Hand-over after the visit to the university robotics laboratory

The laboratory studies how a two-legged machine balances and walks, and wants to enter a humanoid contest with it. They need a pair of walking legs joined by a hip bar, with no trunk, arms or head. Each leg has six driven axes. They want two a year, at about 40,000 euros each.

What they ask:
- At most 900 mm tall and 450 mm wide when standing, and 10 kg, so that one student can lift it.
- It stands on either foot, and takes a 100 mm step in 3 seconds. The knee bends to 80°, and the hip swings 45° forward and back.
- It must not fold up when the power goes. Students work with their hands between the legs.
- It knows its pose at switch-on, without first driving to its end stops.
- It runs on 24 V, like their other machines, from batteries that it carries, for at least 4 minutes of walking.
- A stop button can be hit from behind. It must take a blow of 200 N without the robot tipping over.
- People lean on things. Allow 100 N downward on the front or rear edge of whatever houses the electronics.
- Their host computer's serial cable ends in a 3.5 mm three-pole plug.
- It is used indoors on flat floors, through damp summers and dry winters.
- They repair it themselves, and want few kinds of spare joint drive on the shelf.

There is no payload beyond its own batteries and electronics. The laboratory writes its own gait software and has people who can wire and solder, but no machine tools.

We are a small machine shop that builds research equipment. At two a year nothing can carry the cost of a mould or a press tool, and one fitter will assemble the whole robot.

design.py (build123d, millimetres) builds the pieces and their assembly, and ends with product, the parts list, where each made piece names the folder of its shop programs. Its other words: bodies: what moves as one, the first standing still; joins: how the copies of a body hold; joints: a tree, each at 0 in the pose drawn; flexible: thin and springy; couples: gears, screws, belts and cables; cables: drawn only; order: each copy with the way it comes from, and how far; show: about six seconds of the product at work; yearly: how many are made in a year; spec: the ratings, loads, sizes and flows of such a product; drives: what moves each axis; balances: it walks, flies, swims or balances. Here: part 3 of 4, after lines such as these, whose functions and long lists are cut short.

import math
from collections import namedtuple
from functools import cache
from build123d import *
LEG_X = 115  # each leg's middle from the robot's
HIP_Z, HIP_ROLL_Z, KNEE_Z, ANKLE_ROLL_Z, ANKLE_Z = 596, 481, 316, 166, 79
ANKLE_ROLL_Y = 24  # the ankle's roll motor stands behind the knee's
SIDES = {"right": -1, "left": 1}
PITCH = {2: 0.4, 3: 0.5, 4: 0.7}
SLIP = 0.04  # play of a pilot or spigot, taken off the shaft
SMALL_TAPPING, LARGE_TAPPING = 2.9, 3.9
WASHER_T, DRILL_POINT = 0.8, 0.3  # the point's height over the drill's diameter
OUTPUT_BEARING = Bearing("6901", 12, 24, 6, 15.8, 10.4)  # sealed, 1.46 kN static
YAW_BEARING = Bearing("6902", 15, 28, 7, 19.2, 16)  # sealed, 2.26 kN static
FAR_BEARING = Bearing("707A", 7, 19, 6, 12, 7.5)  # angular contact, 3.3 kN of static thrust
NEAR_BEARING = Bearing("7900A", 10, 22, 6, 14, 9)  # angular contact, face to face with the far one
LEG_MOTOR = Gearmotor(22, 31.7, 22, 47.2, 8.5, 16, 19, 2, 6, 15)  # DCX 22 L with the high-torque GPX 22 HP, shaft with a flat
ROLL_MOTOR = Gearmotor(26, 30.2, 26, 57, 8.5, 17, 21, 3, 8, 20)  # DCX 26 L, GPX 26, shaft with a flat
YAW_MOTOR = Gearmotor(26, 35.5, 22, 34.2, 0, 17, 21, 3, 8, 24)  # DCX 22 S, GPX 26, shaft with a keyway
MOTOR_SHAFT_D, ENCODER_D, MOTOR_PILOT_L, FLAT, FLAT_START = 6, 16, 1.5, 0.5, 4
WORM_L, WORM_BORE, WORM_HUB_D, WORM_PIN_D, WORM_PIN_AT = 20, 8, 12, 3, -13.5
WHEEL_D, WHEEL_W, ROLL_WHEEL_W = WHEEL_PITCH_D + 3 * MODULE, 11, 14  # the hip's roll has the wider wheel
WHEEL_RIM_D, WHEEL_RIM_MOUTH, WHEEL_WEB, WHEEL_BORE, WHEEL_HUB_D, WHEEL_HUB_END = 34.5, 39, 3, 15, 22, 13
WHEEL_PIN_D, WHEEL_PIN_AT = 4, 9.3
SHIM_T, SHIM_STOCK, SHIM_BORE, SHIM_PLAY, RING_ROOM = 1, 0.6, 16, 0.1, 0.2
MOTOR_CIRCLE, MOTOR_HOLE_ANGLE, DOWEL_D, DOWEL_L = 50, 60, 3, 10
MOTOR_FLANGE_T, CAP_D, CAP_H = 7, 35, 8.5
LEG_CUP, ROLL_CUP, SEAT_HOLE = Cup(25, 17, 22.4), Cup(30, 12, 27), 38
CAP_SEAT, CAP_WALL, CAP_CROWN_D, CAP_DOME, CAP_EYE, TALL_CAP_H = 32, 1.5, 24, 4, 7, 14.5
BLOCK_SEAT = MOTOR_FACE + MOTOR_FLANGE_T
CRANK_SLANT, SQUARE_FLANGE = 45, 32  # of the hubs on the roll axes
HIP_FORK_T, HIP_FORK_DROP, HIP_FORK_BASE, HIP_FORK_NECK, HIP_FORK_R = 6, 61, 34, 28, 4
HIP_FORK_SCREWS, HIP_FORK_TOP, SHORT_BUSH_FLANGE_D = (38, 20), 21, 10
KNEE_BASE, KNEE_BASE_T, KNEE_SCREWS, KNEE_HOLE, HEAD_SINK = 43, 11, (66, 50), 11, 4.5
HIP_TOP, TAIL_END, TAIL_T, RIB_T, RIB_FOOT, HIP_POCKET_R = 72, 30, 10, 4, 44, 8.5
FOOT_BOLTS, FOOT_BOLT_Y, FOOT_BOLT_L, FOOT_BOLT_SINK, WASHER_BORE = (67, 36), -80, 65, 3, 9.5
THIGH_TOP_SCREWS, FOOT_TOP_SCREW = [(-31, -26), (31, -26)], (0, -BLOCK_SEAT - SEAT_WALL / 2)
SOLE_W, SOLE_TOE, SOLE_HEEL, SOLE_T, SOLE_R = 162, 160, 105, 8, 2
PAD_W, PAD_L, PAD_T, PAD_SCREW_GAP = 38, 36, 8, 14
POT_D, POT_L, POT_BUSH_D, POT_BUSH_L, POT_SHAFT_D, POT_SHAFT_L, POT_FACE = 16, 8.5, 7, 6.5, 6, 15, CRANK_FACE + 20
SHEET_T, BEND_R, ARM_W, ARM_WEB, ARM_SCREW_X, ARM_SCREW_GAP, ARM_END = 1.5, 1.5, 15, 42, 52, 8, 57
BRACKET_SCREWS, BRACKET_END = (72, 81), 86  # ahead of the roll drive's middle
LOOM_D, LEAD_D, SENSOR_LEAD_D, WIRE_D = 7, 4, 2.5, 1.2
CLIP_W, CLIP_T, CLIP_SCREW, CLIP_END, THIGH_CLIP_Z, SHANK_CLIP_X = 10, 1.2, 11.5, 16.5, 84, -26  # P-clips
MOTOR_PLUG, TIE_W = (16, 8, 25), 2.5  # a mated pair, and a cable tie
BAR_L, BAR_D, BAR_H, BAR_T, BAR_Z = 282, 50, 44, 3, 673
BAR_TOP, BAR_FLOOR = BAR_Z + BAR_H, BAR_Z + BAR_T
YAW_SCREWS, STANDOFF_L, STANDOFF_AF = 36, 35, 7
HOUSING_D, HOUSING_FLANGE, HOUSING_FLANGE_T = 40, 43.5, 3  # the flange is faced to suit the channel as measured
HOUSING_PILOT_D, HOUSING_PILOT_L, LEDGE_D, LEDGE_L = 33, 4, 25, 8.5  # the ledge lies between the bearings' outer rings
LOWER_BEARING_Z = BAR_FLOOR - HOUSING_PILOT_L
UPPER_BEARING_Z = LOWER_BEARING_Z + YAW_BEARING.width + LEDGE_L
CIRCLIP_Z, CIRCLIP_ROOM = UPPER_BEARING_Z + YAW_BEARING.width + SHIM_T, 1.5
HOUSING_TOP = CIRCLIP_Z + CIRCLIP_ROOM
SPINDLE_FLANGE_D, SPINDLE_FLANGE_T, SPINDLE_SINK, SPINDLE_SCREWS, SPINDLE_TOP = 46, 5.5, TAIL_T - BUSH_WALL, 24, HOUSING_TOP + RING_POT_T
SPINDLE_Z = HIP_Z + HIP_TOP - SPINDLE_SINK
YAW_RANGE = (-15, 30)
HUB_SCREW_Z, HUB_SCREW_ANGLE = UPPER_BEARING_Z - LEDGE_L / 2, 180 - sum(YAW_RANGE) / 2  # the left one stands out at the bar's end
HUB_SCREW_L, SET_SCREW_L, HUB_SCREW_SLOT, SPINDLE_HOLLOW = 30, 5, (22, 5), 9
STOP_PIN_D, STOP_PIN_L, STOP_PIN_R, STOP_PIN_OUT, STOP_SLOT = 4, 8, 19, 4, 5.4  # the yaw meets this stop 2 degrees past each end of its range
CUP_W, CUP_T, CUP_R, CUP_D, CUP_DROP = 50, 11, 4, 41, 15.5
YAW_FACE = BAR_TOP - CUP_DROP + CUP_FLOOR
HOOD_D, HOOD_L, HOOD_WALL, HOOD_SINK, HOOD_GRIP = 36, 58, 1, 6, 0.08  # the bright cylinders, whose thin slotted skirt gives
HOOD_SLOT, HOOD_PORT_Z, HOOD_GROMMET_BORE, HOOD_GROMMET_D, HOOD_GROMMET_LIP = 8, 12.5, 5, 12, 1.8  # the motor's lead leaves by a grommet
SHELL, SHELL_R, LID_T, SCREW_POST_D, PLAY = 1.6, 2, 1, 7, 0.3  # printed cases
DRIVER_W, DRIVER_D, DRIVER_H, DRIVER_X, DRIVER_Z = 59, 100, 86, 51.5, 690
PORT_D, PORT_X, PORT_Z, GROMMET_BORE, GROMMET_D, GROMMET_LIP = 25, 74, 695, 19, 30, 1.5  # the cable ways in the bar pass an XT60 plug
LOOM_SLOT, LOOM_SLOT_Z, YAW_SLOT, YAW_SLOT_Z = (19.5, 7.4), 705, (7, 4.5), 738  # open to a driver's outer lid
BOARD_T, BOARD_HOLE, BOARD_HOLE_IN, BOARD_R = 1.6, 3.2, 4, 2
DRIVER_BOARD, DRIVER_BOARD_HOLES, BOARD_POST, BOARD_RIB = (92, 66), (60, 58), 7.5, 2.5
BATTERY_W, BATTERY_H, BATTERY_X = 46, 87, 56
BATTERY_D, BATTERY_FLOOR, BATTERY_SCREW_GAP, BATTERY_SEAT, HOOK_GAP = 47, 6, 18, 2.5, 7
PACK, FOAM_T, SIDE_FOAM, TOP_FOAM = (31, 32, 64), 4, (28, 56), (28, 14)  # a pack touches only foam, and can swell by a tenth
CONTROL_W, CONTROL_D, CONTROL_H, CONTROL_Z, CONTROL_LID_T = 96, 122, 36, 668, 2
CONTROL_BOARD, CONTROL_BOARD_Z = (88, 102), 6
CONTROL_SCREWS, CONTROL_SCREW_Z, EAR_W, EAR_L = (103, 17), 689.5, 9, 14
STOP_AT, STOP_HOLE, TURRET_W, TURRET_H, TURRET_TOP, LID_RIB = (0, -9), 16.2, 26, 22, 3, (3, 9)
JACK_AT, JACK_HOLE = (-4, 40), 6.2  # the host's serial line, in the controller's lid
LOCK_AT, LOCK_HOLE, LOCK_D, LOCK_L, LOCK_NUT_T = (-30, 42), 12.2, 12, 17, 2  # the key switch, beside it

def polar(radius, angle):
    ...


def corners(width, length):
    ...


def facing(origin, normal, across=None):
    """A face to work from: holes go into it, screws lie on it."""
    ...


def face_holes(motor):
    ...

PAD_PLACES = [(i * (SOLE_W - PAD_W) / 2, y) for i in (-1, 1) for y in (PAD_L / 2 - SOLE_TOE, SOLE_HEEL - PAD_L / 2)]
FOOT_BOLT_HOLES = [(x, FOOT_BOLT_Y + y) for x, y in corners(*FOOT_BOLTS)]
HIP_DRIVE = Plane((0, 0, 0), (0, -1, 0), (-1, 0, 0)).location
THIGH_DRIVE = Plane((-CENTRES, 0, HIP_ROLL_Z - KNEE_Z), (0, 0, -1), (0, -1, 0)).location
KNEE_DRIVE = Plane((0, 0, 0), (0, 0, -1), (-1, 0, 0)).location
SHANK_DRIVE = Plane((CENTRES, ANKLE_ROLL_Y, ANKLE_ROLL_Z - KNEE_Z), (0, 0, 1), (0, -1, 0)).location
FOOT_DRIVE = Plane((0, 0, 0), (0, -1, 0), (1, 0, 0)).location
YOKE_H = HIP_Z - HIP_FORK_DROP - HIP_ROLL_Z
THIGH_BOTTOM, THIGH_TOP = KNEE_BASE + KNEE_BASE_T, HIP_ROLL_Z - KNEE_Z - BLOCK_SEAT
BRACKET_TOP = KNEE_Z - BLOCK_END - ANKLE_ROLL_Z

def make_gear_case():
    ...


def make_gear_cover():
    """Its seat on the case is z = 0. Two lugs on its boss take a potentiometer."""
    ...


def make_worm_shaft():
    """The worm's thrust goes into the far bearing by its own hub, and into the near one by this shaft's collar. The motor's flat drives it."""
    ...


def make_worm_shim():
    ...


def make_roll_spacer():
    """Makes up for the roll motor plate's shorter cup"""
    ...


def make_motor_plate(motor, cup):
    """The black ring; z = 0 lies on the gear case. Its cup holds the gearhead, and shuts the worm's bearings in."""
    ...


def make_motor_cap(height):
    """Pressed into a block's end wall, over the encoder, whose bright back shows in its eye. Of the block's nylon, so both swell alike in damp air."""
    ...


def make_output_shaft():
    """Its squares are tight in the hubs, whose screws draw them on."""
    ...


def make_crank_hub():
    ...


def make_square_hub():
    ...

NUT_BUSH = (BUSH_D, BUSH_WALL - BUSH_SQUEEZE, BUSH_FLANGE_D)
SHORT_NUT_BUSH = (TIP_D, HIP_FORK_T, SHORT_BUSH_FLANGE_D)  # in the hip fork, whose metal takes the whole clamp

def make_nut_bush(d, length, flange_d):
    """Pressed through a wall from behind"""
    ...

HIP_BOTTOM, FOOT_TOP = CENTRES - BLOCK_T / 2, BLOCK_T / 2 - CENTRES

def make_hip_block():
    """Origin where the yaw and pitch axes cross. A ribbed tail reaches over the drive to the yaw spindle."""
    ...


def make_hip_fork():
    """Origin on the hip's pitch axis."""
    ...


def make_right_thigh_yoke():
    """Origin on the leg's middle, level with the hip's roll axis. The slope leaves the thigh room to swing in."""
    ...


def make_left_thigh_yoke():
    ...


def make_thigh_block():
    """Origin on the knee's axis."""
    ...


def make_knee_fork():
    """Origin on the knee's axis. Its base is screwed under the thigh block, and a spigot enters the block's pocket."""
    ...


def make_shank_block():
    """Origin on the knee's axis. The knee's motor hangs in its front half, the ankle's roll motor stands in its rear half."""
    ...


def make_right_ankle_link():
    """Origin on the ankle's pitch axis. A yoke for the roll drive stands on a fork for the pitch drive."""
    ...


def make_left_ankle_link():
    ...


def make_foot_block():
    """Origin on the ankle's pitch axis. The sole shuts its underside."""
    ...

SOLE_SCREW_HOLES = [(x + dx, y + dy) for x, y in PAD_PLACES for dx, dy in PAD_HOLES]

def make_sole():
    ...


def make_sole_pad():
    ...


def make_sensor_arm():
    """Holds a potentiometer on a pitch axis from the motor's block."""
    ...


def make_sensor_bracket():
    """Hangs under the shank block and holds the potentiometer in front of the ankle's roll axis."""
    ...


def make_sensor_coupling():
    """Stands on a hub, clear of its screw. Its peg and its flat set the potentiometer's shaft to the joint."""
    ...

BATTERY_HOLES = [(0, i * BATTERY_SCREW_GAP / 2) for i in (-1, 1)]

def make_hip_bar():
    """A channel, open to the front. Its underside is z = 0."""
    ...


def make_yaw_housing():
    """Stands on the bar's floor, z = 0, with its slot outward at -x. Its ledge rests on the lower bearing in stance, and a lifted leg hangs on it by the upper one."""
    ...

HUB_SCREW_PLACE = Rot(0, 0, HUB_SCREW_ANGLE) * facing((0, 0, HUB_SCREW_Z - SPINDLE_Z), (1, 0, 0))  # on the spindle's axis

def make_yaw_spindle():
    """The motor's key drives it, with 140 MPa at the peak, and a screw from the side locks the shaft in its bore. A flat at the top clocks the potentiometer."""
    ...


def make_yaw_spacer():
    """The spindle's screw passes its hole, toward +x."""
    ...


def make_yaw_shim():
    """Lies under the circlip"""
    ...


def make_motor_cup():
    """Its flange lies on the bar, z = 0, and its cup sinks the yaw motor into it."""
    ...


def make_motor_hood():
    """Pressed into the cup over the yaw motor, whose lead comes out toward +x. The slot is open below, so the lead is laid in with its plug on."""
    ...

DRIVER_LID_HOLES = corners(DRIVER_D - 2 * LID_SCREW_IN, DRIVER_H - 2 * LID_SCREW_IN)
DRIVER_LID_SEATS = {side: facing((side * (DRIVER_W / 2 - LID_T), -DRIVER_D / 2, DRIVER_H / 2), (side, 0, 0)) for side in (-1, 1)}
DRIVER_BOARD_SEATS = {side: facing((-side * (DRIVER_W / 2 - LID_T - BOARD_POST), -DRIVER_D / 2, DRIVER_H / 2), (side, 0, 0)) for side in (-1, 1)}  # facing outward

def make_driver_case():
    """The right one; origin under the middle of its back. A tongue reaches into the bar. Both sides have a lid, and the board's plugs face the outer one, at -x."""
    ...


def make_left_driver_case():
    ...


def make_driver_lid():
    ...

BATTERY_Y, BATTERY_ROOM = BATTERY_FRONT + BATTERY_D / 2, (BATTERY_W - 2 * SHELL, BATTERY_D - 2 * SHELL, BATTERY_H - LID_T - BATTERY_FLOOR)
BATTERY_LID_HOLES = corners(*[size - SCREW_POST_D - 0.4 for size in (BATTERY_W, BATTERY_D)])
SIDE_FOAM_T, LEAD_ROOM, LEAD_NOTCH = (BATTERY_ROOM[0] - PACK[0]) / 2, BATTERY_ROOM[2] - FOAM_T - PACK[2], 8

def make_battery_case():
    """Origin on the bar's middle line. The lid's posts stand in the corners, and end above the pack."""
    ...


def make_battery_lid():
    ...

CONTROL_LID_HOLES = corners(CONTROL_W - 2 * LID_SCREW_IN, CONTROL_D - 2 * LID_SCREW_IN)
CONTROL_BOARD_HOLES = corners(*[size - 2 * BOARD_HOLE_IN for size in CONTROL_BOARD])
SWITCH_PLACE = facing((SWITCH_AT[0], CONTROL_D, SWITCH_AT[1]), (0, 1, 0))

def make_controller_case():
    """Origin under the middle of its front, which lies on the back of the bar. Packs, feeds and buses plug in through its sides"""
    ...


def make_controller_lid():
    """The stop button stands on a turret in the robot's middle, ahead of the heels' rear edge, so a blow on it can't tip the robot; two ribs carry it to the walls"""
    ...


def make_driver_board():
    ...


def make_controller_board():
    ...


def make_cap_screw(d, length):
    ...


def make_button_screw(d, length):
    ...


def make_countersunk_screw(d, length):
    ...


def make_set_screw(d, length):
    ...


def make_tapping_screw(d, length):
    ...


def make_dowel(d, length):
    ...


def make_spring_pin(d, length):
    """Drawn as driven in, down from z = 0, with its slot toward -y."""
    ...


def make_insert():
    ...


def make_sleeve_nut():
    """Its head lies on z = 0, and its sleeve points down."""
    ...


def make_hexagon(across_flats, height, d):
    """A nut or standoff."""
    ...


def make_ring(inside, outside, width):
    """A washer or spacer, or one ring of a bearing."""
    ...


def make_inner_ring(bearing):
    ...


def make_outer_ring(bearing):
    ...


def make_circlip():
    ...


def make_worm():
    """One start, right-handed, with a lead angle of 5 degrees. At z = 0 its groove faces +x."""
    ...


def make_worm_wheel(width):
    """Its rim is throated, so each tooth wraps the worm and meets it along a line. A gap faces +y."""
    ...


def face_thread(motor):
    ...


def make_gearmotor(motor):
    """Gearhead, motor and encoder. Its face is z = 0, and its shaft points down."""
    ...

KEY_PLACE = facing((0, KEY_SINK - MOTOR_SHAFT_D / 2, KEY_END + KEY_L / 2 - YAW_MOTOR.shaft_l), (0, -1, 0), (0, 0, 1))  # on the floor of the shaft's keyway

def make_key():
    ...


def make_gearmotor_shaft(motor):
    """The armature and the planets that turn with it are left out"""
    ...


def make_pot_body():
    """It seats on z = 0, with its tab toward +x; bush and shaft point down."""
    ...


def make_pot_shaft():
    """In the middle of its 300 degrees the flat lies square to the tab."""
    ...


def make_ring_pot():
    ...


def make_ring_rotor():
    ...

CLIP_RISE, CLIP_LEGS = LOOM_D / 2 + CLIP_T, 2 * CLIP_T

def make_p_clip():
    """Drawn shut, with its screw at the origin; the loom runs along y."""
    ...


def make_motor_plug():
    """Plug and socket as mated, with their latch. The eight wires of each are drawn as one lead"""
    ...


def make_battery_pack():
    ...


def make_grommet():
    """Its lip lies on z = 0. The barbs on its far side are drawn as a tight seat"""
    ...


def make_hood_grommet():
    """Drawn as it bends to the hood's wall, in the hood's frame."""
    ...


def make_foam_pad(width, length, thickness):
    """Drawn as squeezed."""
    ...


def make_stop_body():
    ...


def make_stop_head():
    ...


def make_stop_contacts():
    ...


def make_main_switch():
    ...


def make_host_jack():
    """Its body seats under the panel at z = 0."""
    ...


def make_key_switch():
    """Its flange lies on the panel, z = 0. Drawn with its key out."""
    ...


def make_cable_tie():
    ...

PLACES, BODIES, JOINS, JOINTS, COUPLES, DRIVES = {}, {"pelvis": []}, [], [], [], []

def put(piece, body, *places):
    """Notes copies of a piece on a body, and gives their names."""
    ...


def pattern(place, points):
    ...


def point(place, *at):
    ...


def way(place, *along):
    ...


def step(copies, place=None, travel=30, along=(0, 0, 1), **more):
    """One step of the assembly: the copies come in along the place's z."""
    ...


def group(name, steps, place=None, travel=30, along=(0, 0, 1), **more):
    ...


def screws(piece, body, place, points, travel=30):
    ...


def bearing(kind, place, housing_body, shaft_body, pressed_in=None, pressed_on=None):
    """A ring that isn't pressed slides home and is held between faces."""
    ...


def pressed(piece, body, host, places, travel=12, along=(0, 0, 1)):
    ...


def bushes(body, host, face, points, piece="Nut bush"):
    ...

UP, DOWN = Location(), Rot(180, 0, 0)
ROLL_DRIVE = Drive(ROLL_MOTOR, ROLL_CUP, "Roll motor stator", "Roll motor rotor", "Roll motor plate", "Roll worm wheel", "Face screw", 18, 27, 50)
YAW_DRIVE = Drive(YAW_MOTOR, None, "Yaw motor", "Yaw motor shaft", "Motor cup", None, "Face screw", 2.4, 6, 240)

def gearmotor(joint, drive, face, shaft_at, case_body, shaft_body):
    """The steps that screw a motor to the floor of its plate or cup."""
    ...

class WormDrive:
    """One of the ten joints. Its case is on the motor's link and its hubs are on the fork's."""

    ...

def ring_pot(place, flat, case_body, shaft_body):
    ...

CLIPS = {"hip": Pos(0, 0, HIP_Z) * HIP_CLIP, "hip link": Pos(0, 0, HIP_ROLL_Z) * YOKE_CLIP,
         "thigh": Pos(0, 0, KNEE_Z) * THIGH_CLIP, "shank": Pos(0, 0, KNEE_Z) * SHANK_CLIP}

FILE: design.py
def build_leg(side, s):
    """The leg's steps from the foot up, and its yaw spindle. The right leg has end potentiometers on four of its axes."""
    hip, link, thigh, shank, ankle, foot = (f"{side} {name}" for name in ("hip", "hip link", "thigh", "shank", "ankle link", "foot"))
    floor, at_hip, at_roll, at_knee, at_ankle = (Pos(s * LEG_X, 0, z) for z in (0, HIP_Z, HIP_ROLL_Z, KNEE_Z, ANKLE_Z))
    handed, pitch, roll, right, title = Rot(0, 0, 90 + 90 * s), [1, 0, 0], [0, -s, 0], s < 0, side.title()
    roll_hub, bright = "Bright crank hub" if right else "Crank hub", ("Bright shaft screw", "Bright crank screw")
    JOINTS.append({"name": f"{side} hip yaw", "type": "hinge", "on": "pelvis", "moves": hip, "at": point(at_hip, 0, 0, HIP_TOP), "axis": [0, 0, s], "range": list(YAW_RANGE)})
    # The ranges are the controller's, which also keeps the legs apart; the drivers' current limit caps the force of an overrun
    hip_pitch = WormDrive(f"{side} hip pitch", at_hip * HIP_DRIVE, hip, link, False, pitch, [-55, 55], 90)
    hip_roll = WormDrive(f"{side} hip roll", at_knee * handed * THIGH_DRIVE, thigh, link, True, roll, [-20, 30], -CRANK_SLANT, ROLL_DRIVE)
    knee = WormDrive(f"{side} knee", at_knee * KNEE_DRIVE, shank, thigh, True, pitch, [0, 90], 90)
    roll_frame = at_knee * Pos(0, ANKLE_ROLL_Y) * handed * Pos(0, -ANKLE_ROLL_Y) * SHANK_DRIVE
    ankle_roll = WormDrive(f"{side} ankle roll", roll_frame, shank, ankle, False, roll, [-20, 20], -CRANK_SLANT)
    ankle_pitch = WormDrive(f"{side} ankle pitch", at_ankle * FOOT_DRIVE, foot, ankle, True, pitch, [-45, 20], 0)

    def inner_sensor(drive):
        return [] if right else drive.ring_pot()

    def outer_sensor(drive):
        return drive.pitch_pot() if right else []

    under_sole, bolt_seat = [floor * Pos(x, y, PAD_T) * DOWN for x, y in FOOT_BOLT_HOLES], at_ankle * Pos(0, 0, FOOT_TOP - FOOT_BOLT_SINK)
    [block], [fork] = put("Foot block", foot, at_ankle), put(f"{title} ankle link", ankle, at_ankle)
    steps = [step(put("Sole", foot, floor * Pos(0, 0, PAD_T))), step(put("Sole pad", foot, *pattern(floor, PAD_PLACES)), DOWN),
             screws("Pad screw", foot, floor * Pos(0, 0, PAD_T + SOLE_T), SOLE_SCREW_HOLES),
             *group(foot + " block", [step([block]), ankle_pitch.seat_bushes(block), *ankle_pitch.into_block(), ankle_pitch.cap(block), *inner_sensor(ankle_pitch)], UP),
             step(put("Nut", foot, *under_sole), DOWN, 15), step(put("Washer", foot, *pattern(bolt_seat, FOOT_BOLT_HOLES)), UP, 10),
             screws("Foot bolt", foot, bolt_seat * Pos(0, 0, WASHER_T), FOOT_BOLT_HOLES, 80),
             screws("Top screw", foot, at_ankle * Pos(0, 0, FOOT_TOP), [FOOT_TOP_SCREW], 10),
             *group(ankle, [step([fork]), *ankle_pitch.cheek_bushes(fork), *ankle_roll.cheek_bushes(fork)], UP, 70), *ankle_pitch.hubs(), *outer_sensor(ankle_pitch)]

    [block] = put("Shank block", shank, at_knee)
    steps += group(shank, [step([block]), knee.seat_bushes(block), ankle_roll.seat_bushes(block), *ankle_roll.into_block(), *inner_sensor(ankle_roll),
                           ankle_roll.cap(block, "Tall motor cap", KNEE_Z - BLOCK_SEAT - ANKLE_ROLL_Z), *knee.into_block(), *inner_sensor(knee)], UP, 70)
    under_block = [facing((BRACKET_TOP - SHEET_T, 0, ahead), (-1, 0, 0)) for ahead in BRACKET_SCREWS]
    steps += ankle_roll.hubs((roll_hub, roll_hub if right else "Square hub"), *bright)
    steps += ankle_roll.end_pot("Sensor bracket", 0, under_block) if right else []

    [block], [fork] = put("Thigh block", thigh, at_knee), put(f"{title} knee fork", thigh, at_knee)
    inserts = pressed("Insert", thigh, block, pattern(at_knee * Pos(0, 0, THIGH_BOTTOM) * DOWN, corners(*KNEE_SCREWS)))
    steps += group(thigh, [step([block]), inserts, screws("Top screw", thigh, at_knee * Pos(0, 0, THIGH_TOP), THIGH_TOP_SCREWS, 10),
                           hip_roll.seat_bushes(block), *hip_roll.into_block(), *hip_roll.ring_pot(),
                           *group(f"{side} knee fork", [step([fork]), *knee.cheek_bushes(fork)], DOWN, 40),
                           screws("Fork screw", thigh, at_knee * Pos(0, 0, KNEE_BASE + HEAD_SINK) * DOWN, corners(*KNEE_SCREWS))], UP, 70)
    steps += [*knee.hubs(), *outer_sensor(knee)]

    [yoke], [fork] = put(f"{title} thigh yoke", link, at_roll), put("Hip fork", link, at_hip)
    steps += group(link, [step([yoke]), *hip_roll.cheek_bushes(yoke), bushes(link, yoke, at_roll * Pos(0, 0, YOKE_H), corners(*HIP_FORK_SCREWS)),
                          *group(f"{side} hip fork", [step([fork]), *hip_pitch.cheek_bushes(fork, "Short nut bush")], UP),
                          screws("Fork screw", link, at_hip * Pos(0, 0, HIP_FORK_T - HIP_FORK_DROP), corners(*HIP_FORK_SCREWS))], UP, 70)
    steps += hip_roll.hubs((roll_hub, roll_hub), *bright)

    spindle_at, holes = floor * handed * Pos(0, 0, SPINDLE_Z), corners(SPINDLE_SCREWS, SPINDLE_SCREWS)
    [block], [spindle] = put("Hip block", hip, at_hip), put("Yaw spindle", hip, spindle_at)
    stop_pin = pressed("Stop pin", hip, spindle, [spindle_at * Pos(STOP_PIN_R, 0, SPINDLE_FLANGE_T + STOP_PIN_OUT)])
    steps += group(hip, [step([block]), bushes(hip, block, spindle_at, holes), hip_pitch.seat_bushes(block), *group(f"{side} spindle", [step([spindle]), stop_pin], UP, 10),
                         screws("Flange screw", hip, spindle_at * Pos(0, 0, SPINDLE_FLANGE_T), holes), *hip_pitch.into_block(), hip_pitch.cap(block),
                         *inner_sensor(hip_pitch)], UP, 70)
    steps += [*hip_pitch.hubs(outer="Hip crank screw"), *outer_sensor(hip_pitch)]

    for name, place in CLIPS.items():
        steps += [step(put("Loom clip", f"{side} {name}", floor * place), place, 15),
                  screws("Clip screw", f"{side} {name}", floor * place * Pos(0, 0, CLIP_LEGS), [(0, 0)], 15)]
    return steps, spindle


HOOD_Z, HOOD_SLOT_ANGLE = BAR_TOP + CUP_T - HOOD_SINK, 35  # the slot lies ahead of the bar's line, on the inner side


def build_yaw(side, s, spindle):
    """The steps before and after the bar is lowered on the leg."""
    hip, axis, holes, flat = f"{side} hip", Pos(s * LEG_X, 0, 0), corners(YAW_SCREWS, YAW_SCREWS), 90 + 90 * s
    [housing] = put("Yaw housing", "pelvis", axis * Pos(0, 0, BAR_FLOOR) * Rot(0, 0, flat))
    lower, upper = (bearing("Yaw", axis * Pos(0, 0, z), "pelvis", hip, pressed_in=housing) for z in (LOWER_BEARING_Z, UPPER_BEARING_Z))
    spacer = put("Yaw spacer", hip, axis * Pos(0, 0, UPPER_BEARING_Z - LEDGE_L) * Rot(0, 0, flat + HUB_SCREW_ANGLE))
    before = [{"group": f"{side} yaw housing", "steps": [step([housing]), step(lower, DOWN), step(spacer, UP), step(upper, UP)]},
              {"put": [f"@{side} yaw housing"], "path": [[0, 0, HOUSING_PILOT_L + 1], [0, -55, 0]]}]
    for place in pattern(axis * Pos(0, 0, BAR_FLOOR + HOUSING_FLANGE_T), holes):
        before.append(step(put("Standoff", "pelvis", place), UP, 25, (round(math.copysign(1, place.position.X - s * LEG_X)), 0, 0)))
    before.append(screws("Flange screw", "pelvis", axis * Pos(0, 0, BAR_Z) * DOWN, holes))

    shim, circlip = put("Yaw shim", hip, axis * Pos(0, 0, CIRCLIP_Z - SHIM_T)), put("Circlip", hip, axis * Pos(0, 0, CIRCLIP_Z))
    rotor, pot_steps = ring_pot(axis * Pos(0, 0, HOUSING_TOP), flat, "pelvis", hip)
    JOINS.append([rotor, spindle, "press"])
    face, [cup] = axis * Pos(0, 0, YAW_FACE), put("Motor cup", "pelvis", axis * Pos(0, 0, BAR_TOP))
    shaft, motor = gearmotor(f"{side} hip yaw", YAW_DRIVE, face, face * Rot(0, 0, flat), "pelvis", hip)
    key = pressed("Yaw key", hip, shaft, [face * Rot(0, 0, flat) * KEY_PLACE], 5)
    screw, length = ("Yaw set screw", SET_SCREW_L) if s < 0 else ("Yaw hub screw", HUB_SCREW_L)
    screw_at = axis * Pos(0, 0, SPINDLE_Z) * Rot(0, 0, flat) * HUB_SCREW_PLACE * Pos(0, 0, (MOTOR_SHAFT_D - SLIP) / 2 + length)
    hood_at = axis * Pos(0, 0, HOOD_Z) * Rot(0, 0, s * (HOOD_SLOT_ANGLE - 90) - 90)
    [hood], [grommet] = put("Motor hood", "pelvis", hood_at), put("Hood grommet", "pelvis", hood_at)
    JOINS.append([hood, cup, "press"])
    after = [step(shim, UP, 20), step(circlip, UP, 20), *pot_steps, *group(f"{side} yaw motor", [step([cup]), *motor, key], UP, 40),
             screws("Fork screw", "pelvis", axis * Pos(0, 0, BAR_TOP + CUP_T - HEAD_SINK), holes, 20), screws(screw, hip, screw_at, [(0, 0)], 25),
             *group(f"{side} hood", [step([hood]), step([grommet], DOWN, 20)], UP, 60)]
    return before, after


def lidded(piece, place, holes):
    return [step(put(piece, "pelvis", place), place, 10), screws("Lid screw", "pelvis", place * Pos(0, 0, LID_T), holes, 12)]


def board(piece, place, holes):
    return [step(put(piece, "pelvis", place), place, 60), screws("Board screw", "pelvis", place * Pos(0, 0, BOARD_T), holes, 10)]


DRIVER_AT = {s: Pos(s * DRIVER_X, -BAR_D / 2, DRIVER_Z) for s in SIDES.values()}
CONTROL_AT = Pos(0, BAR_D / 2, CONTROL_Z)

def build_controller():
    top = CONTROL_AT * Pos(0, CONTROL_D / 2, CONTROL_H)
    stop, jack, back = top * Pos(*STOP_AT, TURRET_H), top * Pos(*JACK_AT), CONTROL_AT * SWITCH_PLACE
    lock = top * Pos(*LOCK_AT, CONTROL_LID_T)
    [case], [switch] = put("Controller case", "pelvis", CONTROL_AT), put("Main switch", "pelvis", back)
    JOINS.append([switch, case, "snap"])
    cover = [step(put("Controller lid", "pelvis", top)), step(put("Stop button", "pelvis", stop) + put("Stop button head", "pelvis", stop), UP, 12),
             step(put("Stop button nut", "pelvis", stop * Pos(0, 0, -TURRET_TOP - 4)), DOWN), step(put("Stop button contacts", "pelvis", stop), DOWN),
             step(put("Host jack", "pelvis", jack), DOWN, 10), step(put("Host jack nut", "pelvis", jack * Pos(0, 0, CONTROL_LID_T)), UP, 10),
             step(put("Key switch", "pelvis", lock), UP), step(put("Key switch nut", "pelvis", lock * Pos(0, 0, -CONTROL_LID_T - LOCK_NUT_T)), DOWN)]
    steps = [step([case]), *board("Controller board", CONTROL_AT * Pos(0, CONTROL_D / 2, CONTROL_BOARD_Z), CONTROL_BOARD_HOLES), step([switch], back, 25),
             *group("controller lid", cover, UP, 20), screws("Lid screw", "pelvis", top * Pos(0, 0, CONTROL_LID_T), CONTROL_LID_HOLES, 12)]
    web = facing((0, BAR_D / 2 - BAR_T, CONTROL_SCREW_Z), (0, -1, 0))
    return [*group("controller", steps, back, 20), screws("Controller screw", "pelvis", web, corners(*CONTROL_SCREWS))]


def build_boxes(side, s):
    driver, battery = DRIVER_AT[s], Pos(s * BATTERY_X, 0, BAR_TOP)
    steps = [step(put("Driver case" if s < 0 else "Left driver case", "pelvis", driver)),
             *board("Driver board", driver * DRIVER_BOARD_SEATS[s], corners(*DRIVER_BOARD_HOLES)), *lidded("Driver lid", driver * DRIVER_LID_SEATS[-s], DRIVER_LID_HOLES)]
    floor = battery * Pos(0, BATTERY_Y, BATTERY_FLOOR)
    walls = [floor * Rot(0, 0, 90 * k) * facing((0, -BATTERY_ROOM[1 - k % 2] / 2, FOAM_T + PACK[2] / 2), (0, 1, 0)) for k in range(4)]
    [case], [cover] = put("Battery case", "pelvis", battery), put("Battery lid", "pelvis", floor * Pos(0, 0, BATTERY_ROOM[2]))
    under, beside = put("Foam pad", "pelvis", floor), put("Side foam pad", "pelvis", *walls)
    [above] = put("Top foam pad", "pelvis", floor * Pos(0, (TOP_FOAM[1] - PACK[1]) / 2, FOAM_T + PACK[2]))
    JOINS.extend([*[[pad, case, "glue"] for pad in under + beside], [above, cover, "glue"]])  # the pads are self-adhesive
    return [*group(f"{side} driver", steps, UP, 50, (0, -1, 0)), step([case], UP), screws("Case screw", "pelvis", battery * Pos(0, 0, BATTERY_SEAT), BATTERY_HOLES, 20),
            step(under, UP, 85), step(beside, UP, 85), step(put("Battery pack", "pelvis", floor * Pos(0, 0, FOAM_T)), UP, 85),
            *group(f"{side} battery lid", [step([cover]), step([above], DOWN, 10)], UP, 20),
            screws("Lid screw", "pelvis", battery * Pos(0, BATTERY_Y, BATTERY_H), BATTERY_LID_HOLES, 12)]


def build_robot():
    [bar] = put("Hip bar", "pelvis", Pos(0, 0, BAR_Z))
    pelvis = [step([bar]), pressed("Grommet", "pelvis", bar, [facing((s * PORT_X, BAR_D / 2, PORT_Z), (0, 1, 0)) for s in SIDES.values()], 8)]
    order, last = [], []
    for side, s in SIDES.items():
        steps, spindle = build_leg(side, s)
        order += group(f"{side} leg", steps, *([] if s < 0 else [UP, 50, (1, 0, 0)]))
        before, after = build_yaw(side, s, spindle)
        pelvis, last = pelvis + before, last + after
    pelvis += build_controller() + [one for side, s in SIDES.items() for one in build_boxes(side, s)]
    return order + group("pelvis", pelvis, UP, 45) + last


ORDER = build_robot()

# ======== Harness
# Each leg's loom is clipped to four links, and has a loop between them for the joint's whole range: 220 mm at the hip's pitch
# A route has a diameter, and its points on each link, with x from the leg's middle. A point may be followed by the way that the cable heads there
Route = namedtuple("Route", "name d points")
Held = namedtuple("Held", "piece at along length across")  # a straight part, with a piece on it


def plug(at, along, across=(1, 0, 0)):
    return Held("Motor plug", at, along, MOTOR_PLUG[2], across)


def tie(x, sign=1):
    """Just inside a driver case's slot, so that a pull doesn't reach the plugs."""
    return Held("Cable tie", (x, -BAR_D / 2 - SHELL - TIE_W / 2, LOOM_SLOT_Z), (0, sign, 0), TIE_W, (-sign, 0, 0))


def clip(link, sign):
    place = CLIPS[link]
    return Held(None, point(place, -CLIP_SCREW, 0, CLIP_RISE), way(place, 0, sign, 0), CLIP_W, None)


def branch(link, sign):
    """Leads leave the loom's sleeve at one end of a clip."""
    place = CLIPS[link]
    return (*point(place, -CLIP_SCREW, sign * CLIP_W / 2, CLIP_RISE), *way(place, 0, sign, 0))


def in_hood(radius, z, out, up, aside=0):
    """A point and its heading, in the plane of the right hood's slot."""
    place = Rot(0, 0, -HOOD_SLOT_ANGLE)
    return (*point(place, radius, aside, z), *way(place, out, 0, up))


def mirrored(at):
    return tuple(-v if k % 3 == 0 else v for k, v in enumerate(at))


# A yaw motor's two wires lie on its back, turn down beside it, and enter their sleeve in the grommet
WIRE_TOP, WIRE_R, WIRE_BEND = YAW_FACE + YAW_MOTOR.head_l + YAW_MOTOR.can_l + 1, YAW_MOTOR.head_d / 2 + 1, 4
HOOD_PORT = (WIRE_R + WIRE_BEND, HOOD_Z + HOOD_PORT_Z, 1, 0)
QUARTER = [polar(1, angle) for angle in (0, 45, 90)]
YAW_WIRE = [(WIRE_BEND, WIRE_TOP, 1, 0), *[(WIRE_R - WIRE_BEND * (1 - v), WIRE_TOP - WIRE_BEND * (1 - u), u, -v) for u, v in QUARTER],
            *[(HOOD_PORT[0] - WIRE_BEND * u, HOOD_PORT[1] + WIRE_BEND * (1 - v), v, -u) for u, v in QUARTER]]
KNEE_PLUG = plug((-24, 10, 350), (0, -1, 0), (0, 0, -1))
MIRRORED_ROUTES = [
    Route("pack", 6, {"pelvis": [(59, 10, 794.5, 0, 1, 0), (59, 29, 795, 0, 1, 0), (48, 62, 772), (34, 95, 713), (48, 98, 686), (69, 97, 679.7, 1, 0, 0)]}),
    Route("bus, which joins the feed", 3, {"pelvis": [(70, 115, 678, -1, 0, 0), (52, 106, 675), (47, 80, 676), (47, 55, 688, 0, -3, 1)]}),
    Route("yaw potentiometer, which joins the motor's lead", SENSOR_LEAD_D, {
        "pelvis": [(3, -12, 699, 0, -1, 0), (3, -31, 708), (5, -31, 728), (17, -22, 737), (33, -20, 737, 3, -1, 0)]}),
    *[Route("yaw motor's wire", WIRE_D, {"pelvis": [in_hood(*at, aside) for at in YAW_WIRE]}) for aside in (-0.7, 0.7)],
    Route("loom to the hip", LOOM_D, {
        "pelvis": [(68, -76, 733, -3, 1, -1), (44, -55, 714), tie(40), (37, 24, 695, 0, 1, 0), (22.5, 93.5, 709.5)],
        "hip": [(24.5, 112.5, 679), (32, 88.5, 649.5), (27.5, 46.5, 650.5), clip("hip", -1)]}),
]
EQUAL_ROUTES = [
    Route("hip pitch motor", LEAD_D, {
        "hip": [branch("hip", -1), plug((-25.5, 1.5, 649), (0, -1, 0)), (-31.5, -32, 649), (-33.5, -42.5, 638), (-26.5, -45.5, 626), (-13, -45.5, 622, 1, 0, 0)]}),
    Route("hip roll motor", LEAD_D, {
        "thigh": [branch("thigh", -1), (-11, 38.5, 376.5), (8.5, 41.5, 375.5), plug((17.5, 44.5, 403.5), (0, 0, 1)), (13.5, 43, 427.5), (5, 35, 434.5),
                  (0, 18, 435.5, 0, -1, 0)]}),
    Route("ankle roll motor", LEAD_D, {
        "shank": [branch("shank", 1), (-23, 59, 261), (-2, 66, 272), plug((12, 71, 241), (0, 0, -1)), (9, 65, 215), (0, 44, 211.5, 0, -1, 0)]}),
]
RIGHT_ROUTES = [
    Route("loom to the thigh", LOOM_D, {
        "hip": [branch("hip", -1), (-38, 54, 640), (-40, 88, 600)],
        "hip link": [(-39, 88, 555), (-31, 54, 525), clip("hip link", 1), (33, 42, 509), (53, 45, 481)],
        "thigh": [(40, 48, 450), (1, 46, 435), (-18, 39, 421), clip("thigh", -1)]}),
    Route("loom to the shank", LOOM_D, {
        "thigh": [branch("thigh", -1), (-30, 49, 325)],
        "shank": [(-47, 48, 278), (-76, 73, 216), (-62, 75, 189), (-31, 65, 186), clip("shank", 1)]}),
    Route("feed", LOOM_D, {
        "pelvis": [(70, 77, 679.7, -1, 0, 0), (47, 65, 684), (45, 24, 695, 0, -1, 0), tie(49.5, -1), (67, -91, 699), (58, -109, 734), (43, -88, 756), (42, -54, 746),
                   (68, -42, 721, 3, 0, -1)]}),
    Route("bus, which leaves the feed", 3, {"pelvis": [(49.5, -28, 705, 0, -1, 0), (58, -40.5, 708), (76, -34, 714, 3, 2, 1)]}),
    Route("sensors, which leave the loom", LEAD_D, {"pelvis": [(40, -28, 705, 0, -1, 0), (41, -45, 716), (51, -40, 745), (75, -35, 749, 1, 0, 0)]}),
    Route("yaw motor", LEAD_D, {
        "pelvis": [in_hood(*HOOD_PORT), (32, -18, 737), (38.5, -27, 738, 1, -3, 0), (38, -65, 735), (46, -104, 722), (72, -114, 716, 1, 0, 0)]}),
    Route("knee motor", LEAD_D, {
        "thigh": [branch("thigh", -1), (-24, 38, 359), KNEE_PLUG],
        "shank": [(-18, -43, 335), (-17, -64, 308), (-34, -65, 283), (-37, -39, 272), (-13, -28.5, 270.5, 1, 0, 0)]}),
    Route("ankle pitch motor", LEAD_D, {
        "shank": [branch("shank", -1), (-10, 73, 191), (-12, 102, 160)],
        "ankle link": [(-28, 104, 106), (-33, 72, 50)],
        "foot": [(-29, 39, 33), plug((-30, 4, 22), (0, -1, 0)), (-41.5, -34, 26.5), (-41, -43, 37.5), (-30, -45.5, 49), (-13, -45.5, 50.5, 1, 0, 0)]}),
    Route("hip pitch potentiometer", SENSOR_LEAD_D, {
        "hip": [(-65, 3, 603, 0, 1, 2), (-56, 0, 624), (-42, -30, 634), (-33, -44, 631), (-13, -45.5, 624.5, 1, 0, 0)]}),
    Route("hip roll potentiometer", SENSOR_LEAD_D, {
        "thigh": [(-39, -23.5, 473, -1, 0, -1), (-47, -18, 452), (-38, 12, 441), (-16, 35, 438), (-4, 31, 436), (1, 15, 435.5, 0, -1, 0)]}),
    Route("knee potentiometer", SENSOR_LEAD_D, {"shank": [(-65, 3, 309, 0, 1, -2), (-56, 0, 288), (-39, -23, 274), (-13, -31, 270.5, 1, 0, 0)]}),
    Route("ankle roll potentiometer", SENSOR_LEAD_D, {
        "shank": [(35, -41, 173, 1, 0, 2), (43, -33, 194), (38, -8, 204), (35, 46, 204), (17, 62, 207), (4, 55, 211), (1, 37, 211.5, 0, -1, 0)]}),
    Route("ankle pitch potentiometer", SENSOR_LEAD_D, {"foot": [(65, 3, 72, 0, 1, -2), (56, 0, 51), (42, -30, 42), (33, -44, 45), (13, -45.5, 49, -1, 0, 0)]}),
    Route("stop button", 3, {"pelvis": [(111, 83, 693, -1, 1, -1), (102, 99, 688), (99, 105, 683, -1, 2, -3)]}),
    Route("key switch", 2, {"pelvis": [(85, 128, 687, 0, -2, -1), (85, 121, 682, 0, -1, -1)]}),
    Route("host jack", 2, {"pelvis": [(111, 126, 691, -2, -1, -1), (96, 117, 689), (87, 111, 683, -1, -1, -2)]}),
]
LEFT_ROUTES = [
    Route("loom to the thigh", LOOM_D, {
        "hip": [branch("hip", 1), (36.5, 53.5, 640), (29.5, 90.5, 600)],
        "hip link": [(33, 90, 555), (29.5, 53, 526.5), clip("hip link", -1), (-33.5, 42.5, 509), (-52, 59.5, 478.5)],
        "thigh": [(-41.5, 61.5, 447), (-24.5, 40, 418.5), clip("thigh", -1)]}),
    Route("loom to the shank", LOOM_D, {  # its loop hangs behind the shank, and bends on four diameters or more over the knee's range
        "thigh": [branch("thigh", -1), (-15, 48, 342)],
        "shank": [(15, 83, 278), (31, 102, 213, 0, 0, -1), (24.5, 96, 191), (8, 81.5, 182), (-8, 66.5, 191), clip("shank", 1)]}),
    Route("feed", LOOM_D, {
        "pelvis": [(-70, 77, 679.7, 1, 0, 0), (-47, 65, 684), (-45, 24, 695, 0, -1, 0), tie(-49.5, -1), (-51, -45, 710.5), (-56, -54, 724.5),
                   (-68, -50, 748, -2, 1, 2)]}),
    Route("bus, which leaves the feed", 3, {"pelvis": [(-49.5, -28, 705, 0, -1, 0), (-51, -43, 718), (-56, -34, 746), (-76, -33, 752, -1, 0, 0)]}),
    Route("sensors, which leave the loom", LEAD_D, {"pelvis": [(-40, -28, 705, 0, -1, 0), (-52, -45, 709), (-75, -36, 717, -3, 2, 1)]}),
    Route("yaw motor", LEAD_D, {
        "pelvis": [mirrored(in_hood(*HOOD_PORT)), (-32, -18, 737), (-38.5, -27, 738, -1, -3, 0), (-44, -95, 745), (-72, -114, 750, -1, 0, 0)]}),
    Route("knee motor", LEAD_D, {
        "thigh": [branch("thigh", -1), (-24, 39, 360), KNEE_PLUG, (-10, -26, 352)],
        "shank": [(21, -47, 343), (39, -60, 305), (10, -68, 280), (-32, -59, 274), (-34, -38, 271), (-13, -28.5, 270.5, 1, 0, 0)]}),
    Route("ankle pitch motor", LEAD_D, {
        "shank": [branch("shank", -1), (-25.5, 73.5, 189.5), (-47, 90, 163)],
        "ankle link": [(-52, 78, 108), (-48, 56, 60)],
        "foot": [(-32.5, 36.5, 35.5), plug((-29, 3.5, 23.5), (0, -1, 0)), (-40, -33, 27.5), (-39.5, -42, 38), (-30.5, -45, 48.5), (-13, -45.5, 50.5, 1, 0, 0)]}),
    Route("hip pitch potentiometer", SENSOR_LEAD_D, {
        "hip": [(-23.5, -4, 607, 0, -1, 2), (-33, -22, 619), (-37, -38, 624), (-25, -46, 627), (-13, -45.5, 627, 1, 0, 0)]}),
    Route("hip roll potentiometer", SENSOR_LEAD_D, {
        "thigh": [(26, 23.5, 470, -1, 0, -2), (16.5, 29, 452.5), (7.5, 35, 441), (2.5, 30.5, 435.5), (1, 15, 435.5, 0, -1, 0)]}),
    Route("knee potentiometer", SENSOR_LEAD_D, {
        "shank": [(-23.5, -8, 308, 0, -1, -1), (-33, -19, 289), (-35, -25, 276), (-26, -30, 270), (-13, -31, 270.5, 1, 0, 0)]}),
    Route("ankle roll potentiometer", SENSOR_LEAD_D, {"shank": [(-23, 47.5, 174, 1, 0, 1), (-13, 51, 186), (-5, 61, 202), (0, 53, 211), (-1, 37, 211.5, 0, -1, 0)]}),
    Route("ankle pitch potentiometer", SENSOR_LEAD_D, {"foot": [(23.5, -4, 68, 0, -1, -2), (31, -23, 52), (34, -38, 50), (28, -45, 48), (13, -45.5, 48, -1, 0, 0)]}),
    Route("main switch", 3, {"pelvis": [(-96, 128, 694, 0, -1, 0), (-96, 105, 683, 0, -1, -2)]}),
]


def cables(route, side, flip=1):
    """One cable, or the two that meet in a motor's plug."""
    def vector(x, y, z):
        return Vector(flip * x, y, z)

    nodes, ends = [], [0]
    for link, run in route.points.items():
        body = link if link == "pelvis" else f"{side} {link}"
        for one in run:
            held = one if isinstance(one, Held) else Held(None, one[:3], one[3:], 0, None)
            at, along = vector(*held.at) + (SIDES[side] * LEG_X, 0, 0), vector(*held.along).normalized() if held.along else None
            shares = (-0.5, 0, 0.5) if held.piece == "Motor plug" else (-0.5, 0.5)
            ends += [len(nodes) + 1] if held.piece == "Motor plug" else []
            nodes += [(body, at + along * (share * held.length), along) for share in shares] if held.length else [(body, at, along)]
            if held.piece:
                ORDER.append({"put": put(held.piece, body, Plane(at, held.across, along).location), "in_place": "tied" if held.piece == "Cable tie" else "threaded"})
    chords = [(end[1] - start[1]).normalized() for start, end in zip(nodes, nodes[1:])]
    through = [[body, *[[round(v, 3) for v in each] for each in (at, (chords[k - 1] + chords[k]).normalized() if along is None else along)]]
               for k, (body, at, along) in enumerate(nodes)]
    finish = "light grey rubber" if route.d == SENSOR_LEAD_D else "black rubber"
    return [{"d": route.d, "finish": finish, "through": through[start:end + 1]} for start, end in zip(ends, [*ends[1:], len(nodes)])]


HARNESS = (("right", MIRRORED_ROUTES + EQUAL_ROUTES + RIGHT_ROUTES, 1), ("left", MIRRORED_ROUTES, -1), ("left", EQUAL_ROUTES + LEFT_ROUTES, 1))
CABLES = [cable for side, routes, flip in HARNESS for route in routes for cable in cables(route, side, flip)]
# The drivers' outer lids go on last, when the cables lie in their slots and are plugged in
ORDER += [one for s in SIDES.values() for one in lidded("Driver lid", DRIVER_AT[s] * DRIVER_LID_SEATS[s], DRIVER_LID_HOLES)]

if __name__ == "__main__":
    assembly = Compound(children=[
        *[at * make_hip_bar() for at in PLACES["Hip bar"]],  # Hip bar
        *[at * make_yaw_housing() for at in PLACES["Yaw housing"]],  # Yaw housing
        *[at * make_yaw_spindle() for at in PLACES["Yaw spindle"]],  # Yaw spindle
        *[at * make_yaw_spacer() for at in PLACES["Yaw spacer"]],  # Yaw spacer
        *[at * make_yaw_shim() for at in PLACES["Yaw shim"]],  # Yaw shim
        *[at * make_motor_cup() for at in PLACES["Motor cup"]],  # Motor cup
        *[at * make_motor_hood() for at in PLACES["Motor hood"]],  # Motor hood
        *[at * make_driver_case() for at in PLACES["Driver case"]],  # Driver case
        *[at * make_left_driver_case() for at in PLACES["Left driver case"]],  # Left driver case
        *[at * make_driver_lid() for at in PLACES["Driver lid"]],  # Driver lid
        *[at * make_driver_board() for at in PLACES["Driver board"]],  # Driver board
        *[at * make_battery_case() for at in PLACES["Battery case"]],  # Battery case
        *[at * make_battery_lid() for at in PLACES["Battery lid"]],  # Battery lid
        *[at * make_controller_case() for at in PLACES["Controller case"]],  # Controller case
        *[at * make_controller_lid() for at in PLACES["Controller lid"]],  # Controller lid
        *[at * make_controller_board() for at in PLACES["Controller board"]],  # Controller board
        *[at * make_hip_block() for at in PLACES["Hip block"]],  # Hip block
        *[at * make_hip_fork() for at in PLACES["Hip fork"]],  # Hip fork
        *[at * make_right_thigh_yoke() for at in PLACES["Right thigh yoke"]],  # Right thigh yoke
        *[at * make_left_thigh_yoke() for at in PLACES["Left thigh yoke"]],  # Left thigh yoke
        *[at * make_thigh_block() for at in PLACES["Thigh block"]],  # Thigh block
        *[at * make_knee_fork() for at in PLACES["Right knee fork"]],  # Right knee fork
        *[at * make_knee_fork() for at in PLACES["Left knee fork"]],  # Left knee fork
        *[at * make_shank_block() for at in PLACES["Shank block"]],  # Shank block
        *[at * make_right_ankle_link() for at in PLACES["Right ankle link"]],  # Right ankle link
        *[at * make_left_ankle_link() for at in PLACES["Left ankle link"]],  # Left ankle link
        *[at * make_foot_block() for at in PLACES["Foot block"]],  # Foot block
        *[at * make_sole() for at in PLACES["Sole"]],  # Sole
        *[at * make_sole_pad() for at in PLACES["Sole pad"]],  # Sole pad
        *[at * make_gear_case() for at in PLACES["Gear case"]],  # Gear case
        *[at * make_gear_cover() for at in PLACES["Gear cover"]],  # Gear cover
        *[at * make_worm_shaft() for at in PLACES["Worm shaft"]],  # Worm shaft
        *[at * make_worm_shim() for at in PLACES["Worm shim"]],  # Worm shim
        *[at * make_roll_spacer() for at in PLACES["Roll spacer"]],  # Roll spacer
        *[at * make_motor_plate(LEG_MOTOR, LEG_CUP) for at in PLACES["Motor plate"]],  # Motor plate
        *[at * make_motor_plate(ROLL_MOTOR, ROLL_CUP) for at in PLACES["Roll motor plate"]],  # Roll motor plate
        *[at * make_motor_cap(CAP_H) for at in PLACES["Motor cap"]],  # Motor cap
        *[at * make_motor_cap(TALL_CAP_H) for at in PLACES["Tall motor cap"]],  # Tall motor cap
        *[at * make_nut_bush(*NUT_BUSH) for at in PLACES["Nut bush"]],  # Nut bush
        *[at * make_nut_bush(*SHORT_NUT_BUSH) for at in PLACES["Short nut bush"]],  # Short nut bush
        *[at * make_worm() for at in PLACES["Worm"]],  # Worm
        *[at * make_worm_wheel(WHEEL_W) for at in PLACES["Worm wheel"]],  # Worm wheel
        *[at * make_worm_wheel(ROLL_WHEEL_W) for at in PLACES["Roll worm wheel"]],  # Roll worm wheel
        *[at * make_output_shaft() for at in PLACES["Output shaft"]],  # Output shaft
        *[at * make_crank_hub() for at in PLACES["Crank hub"]],  # Crank hub
        *[at * make_crank_hub() for at in PLACES["Bright crank hub"]],  # Bright crank hub
        *[at * make_square_hub() for at in PLACES["Square hub"]],  # Square hub
        *[at * make_sensor_arm() for at in PLACES["Sensor arm"]],  # Sensor arm
        *[at * make_sensor_bracket() for at in PLACES["Sensor bracket"]],  # Sensor bracket
        *[at * make_sensor_coupling() for at in PLACES["Sensor coupling"]],  # Sensor coupling
        *[at * make_gearmotor(LEG_MOTOR) for at in PLACES["Motor stator"]],  # Motor stator
        *[at * make_gearmotor_shaft(LEG_MOTOR) for at in PLACES["Motor rotor"]],  # Motor rotor
        *[at * make_gearmotor(ROLL_MOTOR) for at in PLACES["Roll motor stator"]],  # Roll motor stator
        *[at * make_gearmotor_shaft(ROLL_MOTOR) for at in PLACES["Roll motor rotor"]],  # Roll motor rotor
        *[at * make_gearmotor(YAW_MOTOR) for at in PLACES["Yaw motor"]],  # Yaw motor
        *[at * make_gearmotor_shaft(YAW_MOTOR) for at in PLACES["Yaw motor shaft"]],  # Yaw motor shaft
        *[at * make_key() for at in PLACES["Yaw key"]],  # Yaw key
        *[at * make_inner_ring(OUTPUT_BEARING) for at in PLACES["Output bearing inner ring"]],  # Output bearing inner ring
        *[at * make_outer_ring(OUTPUT_BEARING) for at in PLACES["Output bearing outer ring"]],  # Output bearing outer ring
        *[at * make_inner_ring(FAR_BEARING) for at in PLACES["Worm bearing inner ring"]],  # Worm bearing inner ring
        *[at * make_outer_ring(FAR_BEARING) for at in PLACES["Worm bearing outer ring"]],  # Worm bearing outer ring
        *[at * make_inner_ring(NEAR_BEARING) for at in PLACES["Near worm bearing inner ring"]],  # Near worm bearing inner ring
        *[at * make_outer_ring(NEAR_BEARING) for at in PLACES["Near worm bearing outer ring"]],  # Near worm bearing outer ring
        *[at * make_inner_ring(YAW_BEARING) for at in PLACES["Yaw bearing inner ring"]],  # Yaw bearing inner ring
        *[at * make_outer_ring(YAW_BEARING) for at in PLACES["Yaw bearing outer ring"]],  # Yaw bearing outer ring
        *[at * make_pot_body() for at in PLACES["Potentiometer"]],  # Potentiometer
        *[at * make_pot_shaft() for at in PLACES["Potentiometer shaft"]],  # Potentiometer shaft
        *[at * make_hexagon(10, 2, POT_BUSH_D) for at in PLACES["Potentiometer nut"]],  # Potentiometer nut
        *[at * make_ring_pot() for at in PLACES["Ring potentiometer"]],  # Ring potentiometer
        *[at * make_ring_rotor() for at in PLACES["Ring potentiometer rotor"]],  # Ring potentiometer rotor
        *[at * make_p_clip() for at in PLACES["Loom clip"]],  # Loom clip
        *[at * make_motor_plug() for at in PLACES["Motor plug"]],  # Motor plug
        *[at * make_battery_pack() for at in PLACES["Battery pack"]],  # Battery pack
        *[at * make_grommet() for at in PLACES["Grommet"]],  # Grommet
        *[at * make_hood_grommet() for at in PLACES["Hood grommet"]],  # Hood grommet
        *[at * make_foam_pad(*PACK[:2], FOAM_T) for at in PLACES["Foam pad"]],  # Foam pad
        *[at * make_foam_pad(*SIDE_FOAM, SIDE_FOAM_T) for at in PLACES["Side foam pad"]],  # Side foam pad
        *[at * make_foam_pad(*TOP_FOAM, LEAD_ROOM) for at in PLACES["Top foam pad"]],  # Top foam pad
        *[at * make_stop_body() for at in PLACES["Stop button"]],  # Stop button
        *[at * make_stop_head() for at in PLACES["Stop button head"]],  # Stop button head
        *[at * make_ring(16, 20, 4) for at in PLACES["Stop button nut"]],  # Stop button nut
        *[at * make_stop_contacts() for at in PLACES["Stop button contacts"]],  # Stop button contacts
        *[at * make_main_switch() for at in PLACES["Main switch"]],  # Main switch
        *[at * make_host_jack() for at in PLACES["Host jack"]],  # Host jack
        *[at * make_hexagon(8, 1.8, 6) for at in PLACES["Host jack nut"]],  # Host jack nut
        *[at * make_key_switch() for at in PLACES["Key switch"]],  # Key switch
        *[at * make_hexagon(14, LOCK_NUT_T, LOCK_D) for at in PLACES["Key switch nut"]],  # Key switch nut
        *[at * make_cable_tie() for at in PLACES["Cable tie"]],  # Cable tie
        *[at * make_spring_pin(WORM_PIN_D, WORM_HUB_D) for at in PLACES["Worm pin"]],  # Worm pin
        *[at * make_spring_pin(WHEEL_PIN_D, WHEEL_HUB_D) for at in PLACES["Wheel pin"]],  # Wheel pin
        *[at * make_dowel(DOWEL_D, DOWEL_L) for at in PLACES["Dowel"]],  # Dowel
        *[at * make_spring_pin(STOP_PIN_D, STOP_PIN_L) for at in PLACES["Stop pin"]],  # Stop pin
        *[at * make_insert() for at in PLACES["Insert"]],  # Insert
        *[at * make_circlip() for at in PLACES["Circlip"]],  # Circlip
        *[at * make_hexagon(STANDOFF_AF, STANDOFF_L, 4) for at in PLACES["Standoff"]],  # Standoff
        *[at * make_cap_screw(4, 25) for at in PLACES["Shaft screw"]],  # Shaft screw
        *[at * make_cap_screw(4, 12) for at in PLACES["Crank screw"]],  # Crank screw
        *[at * make_cap_screw(4, 10) for at in PLACES["Hip crank screw"]],  # Hip crank screw
        *[at * make_cap_screw(4, 25) for at in PLACES["Bright shaft screw"]],  # Bright shaft screw
        *[at * make_cap_screw(4, 12) for at in PLACES["Bright crank screw"]],  # Bright crank screw
        *[at * make_cap_screw(4, 20) for at in PLACES["Motor screw"]],  # Motor screw
        *[at * make_cap_screw(4, 16) for at in PLACES["Fork screw"]],  # Fork screw
        *[at * make_cap_screw(4, FOOT_BOLT_L) for at in PLACES["Foot bolt"]],  # Foot bolt
        *[at * make_cap_screw(4, HUB_SCREW_L) for at in PLACES["Yaw hub screw"]],  # Yaw hub screw
        *[at * make_set_screw(4, SET_SCREW_L) for at in PLACES["Yaw set screw"]],  # Yaw set screw
        *[at * make_button_screw(4, 6) for at in PLACES["Top screw"]],  # Top screw
        *[at * make_countersunk_screw(4, 12) for at in PLACES["Flange screw"]],  # Flange screw
        *[at * make_countersunk_screw(ROLL_MOTOR.screw, ROLL_MOTOR.screw_l) for at in PLACES["Face screw"]],  # Face screw
        *[at * make_countersunk_screw(LEG_MOTOR.screw, LEG_MOTOR.screw_l) for at in PLACES["Small face screw"]],  # Small face screw
        *[at * make_button_screw(3, 14) for at in PLACES["Pad screw"]],  # Pad screw
        *[at * make_button_screw(3, 8) for at in PLACES["Cover screw"]],  # Cover screw
        *[at * make_button_screw(3, 8) for at in PLACES["Sensor screw"]],  # Sensor screw
        *[at * make_button_screw(3, 6) for at in PLACES["Ring screw"]],  # Ring screw
        *[at * make_button_screw(4, 8) for at in PLACES["Clip screw"]],  # Clip screw
        *[at * make_tapping_screw(SMALL_TAPPING, 9.5) for at in PLACES["Lid screw"]],  # Lid screw
        *[at * make_tapping_screw(SMALL_TAPPING, 8) for at in PLACES["Board screw"]],  # Board screw
        *[at * make_tapping_screw(LARGE_TAPPING, 16) for at in PLACES["Case screw"]],  # Case screw
        *[at * make_tapping_screw(LARGE_TAPPING, 13) for at in PLACES["Controller screw"]],  # Controller screw
        *[at * make_ring(4.3, 9, WASHER_T) for at in PLACES["Washer"]],  # Washer
        *[at * make_sleeve_nut() for at in PLACES["Nut"]],  # Nut
    ])

ALUMINIUM, WHITE, CREAM, BLACK = "aluminium 6061-T6", "#e9eeec plastic", "#dcd8b0 plastic", "black plastic"
# The three gearheads bear 2.4, 2.25 and 4.5 N m continuously, and 3, 3.2 and 6.2 for a short time; the current limits keep each within that
LEG_GEARMOTOR = "coreless DC motor 22 mm with 21:1 high-torque planetary gearhead and encoder, 24 V, 475 rpm, 0.51 N m at 1.4 A, 1.64 N m at 4.5 A"
ROLL_GEARMOTOR = "coreless DC motor 26 mm with 35:1 planetary gearhead and encoder, 24 V, 305 rpm, 1.59 N m at 2.8 A, 2.07 N m at 3.6 A"
YAW_GEARMOTOR = "coreless DC motor 22 mm with 231:1 planetary gearhead 26 mm and keyed shaft, 24 V, 54 rpm, 2.4 N m at 0.8 A, 6 N m at 1.9 A"
WHEEL = "throated worm wheel of a gear set for 31 mm centres, module 1.5, 30 teeth, {} wide, bore 15"
POT = "rotary potentiometer 16 mm, 10k linear, 6 mm shaft with flat, locating tab, M7"
RING_POT = "hollow-shaft potentiometer 24 mm, 10k linear, bore 15 with flat"
ANGULAR = "angular-contact ball bearing {0.name}, {0.bore} x {0.outside} x {0.width}"
JACK = "panel jack 3.5 mm, 3 poles, M6 neck with nut"
LOCK = "key switch 12 mm, on-off, key comes out in off only, 24 V 1 A, M12 x 0.75 neck with nut"
STOP = "emergency stop button 16 mm, 30 mm head, twist release, 2 NC, 24 V 1.5 A"


def made(folder, material, finish):
    return {"folder": folder, "material": material, "finish": finish}


def bought(name, material, finish, grams, *threads):
    return {"bought": name, "material": material, "finish": finish, "grams": grams, **({"threads": list(threads)} if threads else {})}


def thread(d, start, end, male=False, pitch=None):
    return {"male": male, "d": d, "pitch": pitch or PITCH[d], "from": list(start), "to": list(end)}


def gearmotor_pieces(drive, name, grams, shaft_grams):
    holes = [thread(drive.motor.screw, (x, y, 0), (x, y, face_thread(drive.motor))) for x, y in face_holes(drive.motor)]
    return {drive.stator: bought(name, "steel", "zinc steel", grams, *holes), drive.rotor: bought(name, "steel", "steel", shaft_grams)}


def bearing_pieces(kind, size, name="BEARING {0.name}"):
    return {f"{kind} bearing {ring} ring": {"bought": name.format(size), "material": "bearing steel 100Cr6", "finish": "steel", "grams": round(share * size.grams, 1)}
            for ring, share in (("inner", 0.3), ("outer", 0.7))}


def stride(swing, stance, lean):
    """One half of a step: the swinging leg lifts and reaches, and the other takes the weight."""
    lift = {f"{swing} hip pitch": -40, f"{swing} knee": 70, f"{swing} ankle pitch": -30, f"{swing} hip roll": lean, f"{swing} ankle roll": -lean,
            f"{swing} hip yaw": 12, f"{stance} hip pitch": 0, f"{stance} knee": 0, f"{stance} ankle pitch": 0, f"{stance} hip yaw": 0}
    reach = {f"{swing} hip pitch": -24, f"{swing} knee": 12, f"{swing} ankle pitch": 12, f"{swing} hip roll": 0, f"{swing} ankle roll": 0,
             f"{swing} hip yaw": 0, f"{stance} hip pitch": 8, f"{stance} knee": 8, f"{stance} ankle pitch": -16}
    return [{"move": lift, "seconds": 1.4}, {"move": reach, "seconds": 1.1}]


product = {
    "name": "Torso-less walking biped",
    "yearly": 2,
    "pieces": {
        "Hip bar": made("hip_bar", "aluminium 6063-T6", "aluminium"),
        "Yaw housing": made("yaw_housing", ALUMINIUM, "aluminium"),
        "Yaw spindle": made("yaw_spindle", "aluminium 7075-T6", "aluminium"),
        "Yaw spacer": made("yaw_spacer", ALUMINIUM, "aluminium"),
        "Yaw shim": made("yaw_shim", "alloy steel 42CrMo4", "steel"),
        "Motor cup": made("motor_cup", ALUMINIUM, "aluminium"),
        "Motor hood": made("motor_hood", ALUMINIUM, "aluminium"),
        "Driver case": made("driver_case", "PA12", BLACK),
        "Left driver case": made("left_driver_case", "PA12", BLACK),
        "Driver lid": made("driver_lid", "aluminium 5052-H32", "aluminium"),
        "Driver board": made("driver_board", "FR4", "green"),
        "Battery case": made("battery_case", "PA12", BLACK),
        "Battery lid": made("battery_lid", "ABS", BLACK),
        "Controller case": made("controller_case", "PA12", "light grey plastic"),
        "Controller lid": made("controller_lid", "PA12", "light grey plastic"),
        "Controller board": made("controller_board", "FR4", "green"),
        "Hip block": made("hip_block", "PA6", CREAM),
        "Hip fork": made("hip_fork", ALUMINIUM, "#24508f paint"),

        "Right thigh yoke": made("right_thigh_yoke", "PA6", WHITE),
        "Left thigh yoke": made("left_thigh_yoke", "PA6", CREAM),
        "Thigh block": made("thigh_block", "PA6", WHITE),
        "Right knee fork": made("knee_fork", "PA6", WHITE),
        "Left knee fork": made("knee_fork", "PA6", CREAM),
        "Shank block": made("shank_block", "PA6", WHITE),
        "Right ankle link": made("right_ankle_link", "PA6", WHITE),
        "Left ankle link": made("left_ankle_link", "PA6", CREAM),
        "Foot block": made("foot_block", "PA6", WHITE),
        "Sole": made("sole", "acrylic", "clear"),
        "Sole pad": made("sole_pad", "acrylic", "clear"),
        "Gear case": made("gear_case", "aluminium A356", "aluminium"),
        "Gear cover": made("gear_cover", ALUMINIUM, "aluminium"),
        "Worm shaft": made("worm_shaft", "alloy steel 42CrMo4", "steel"),
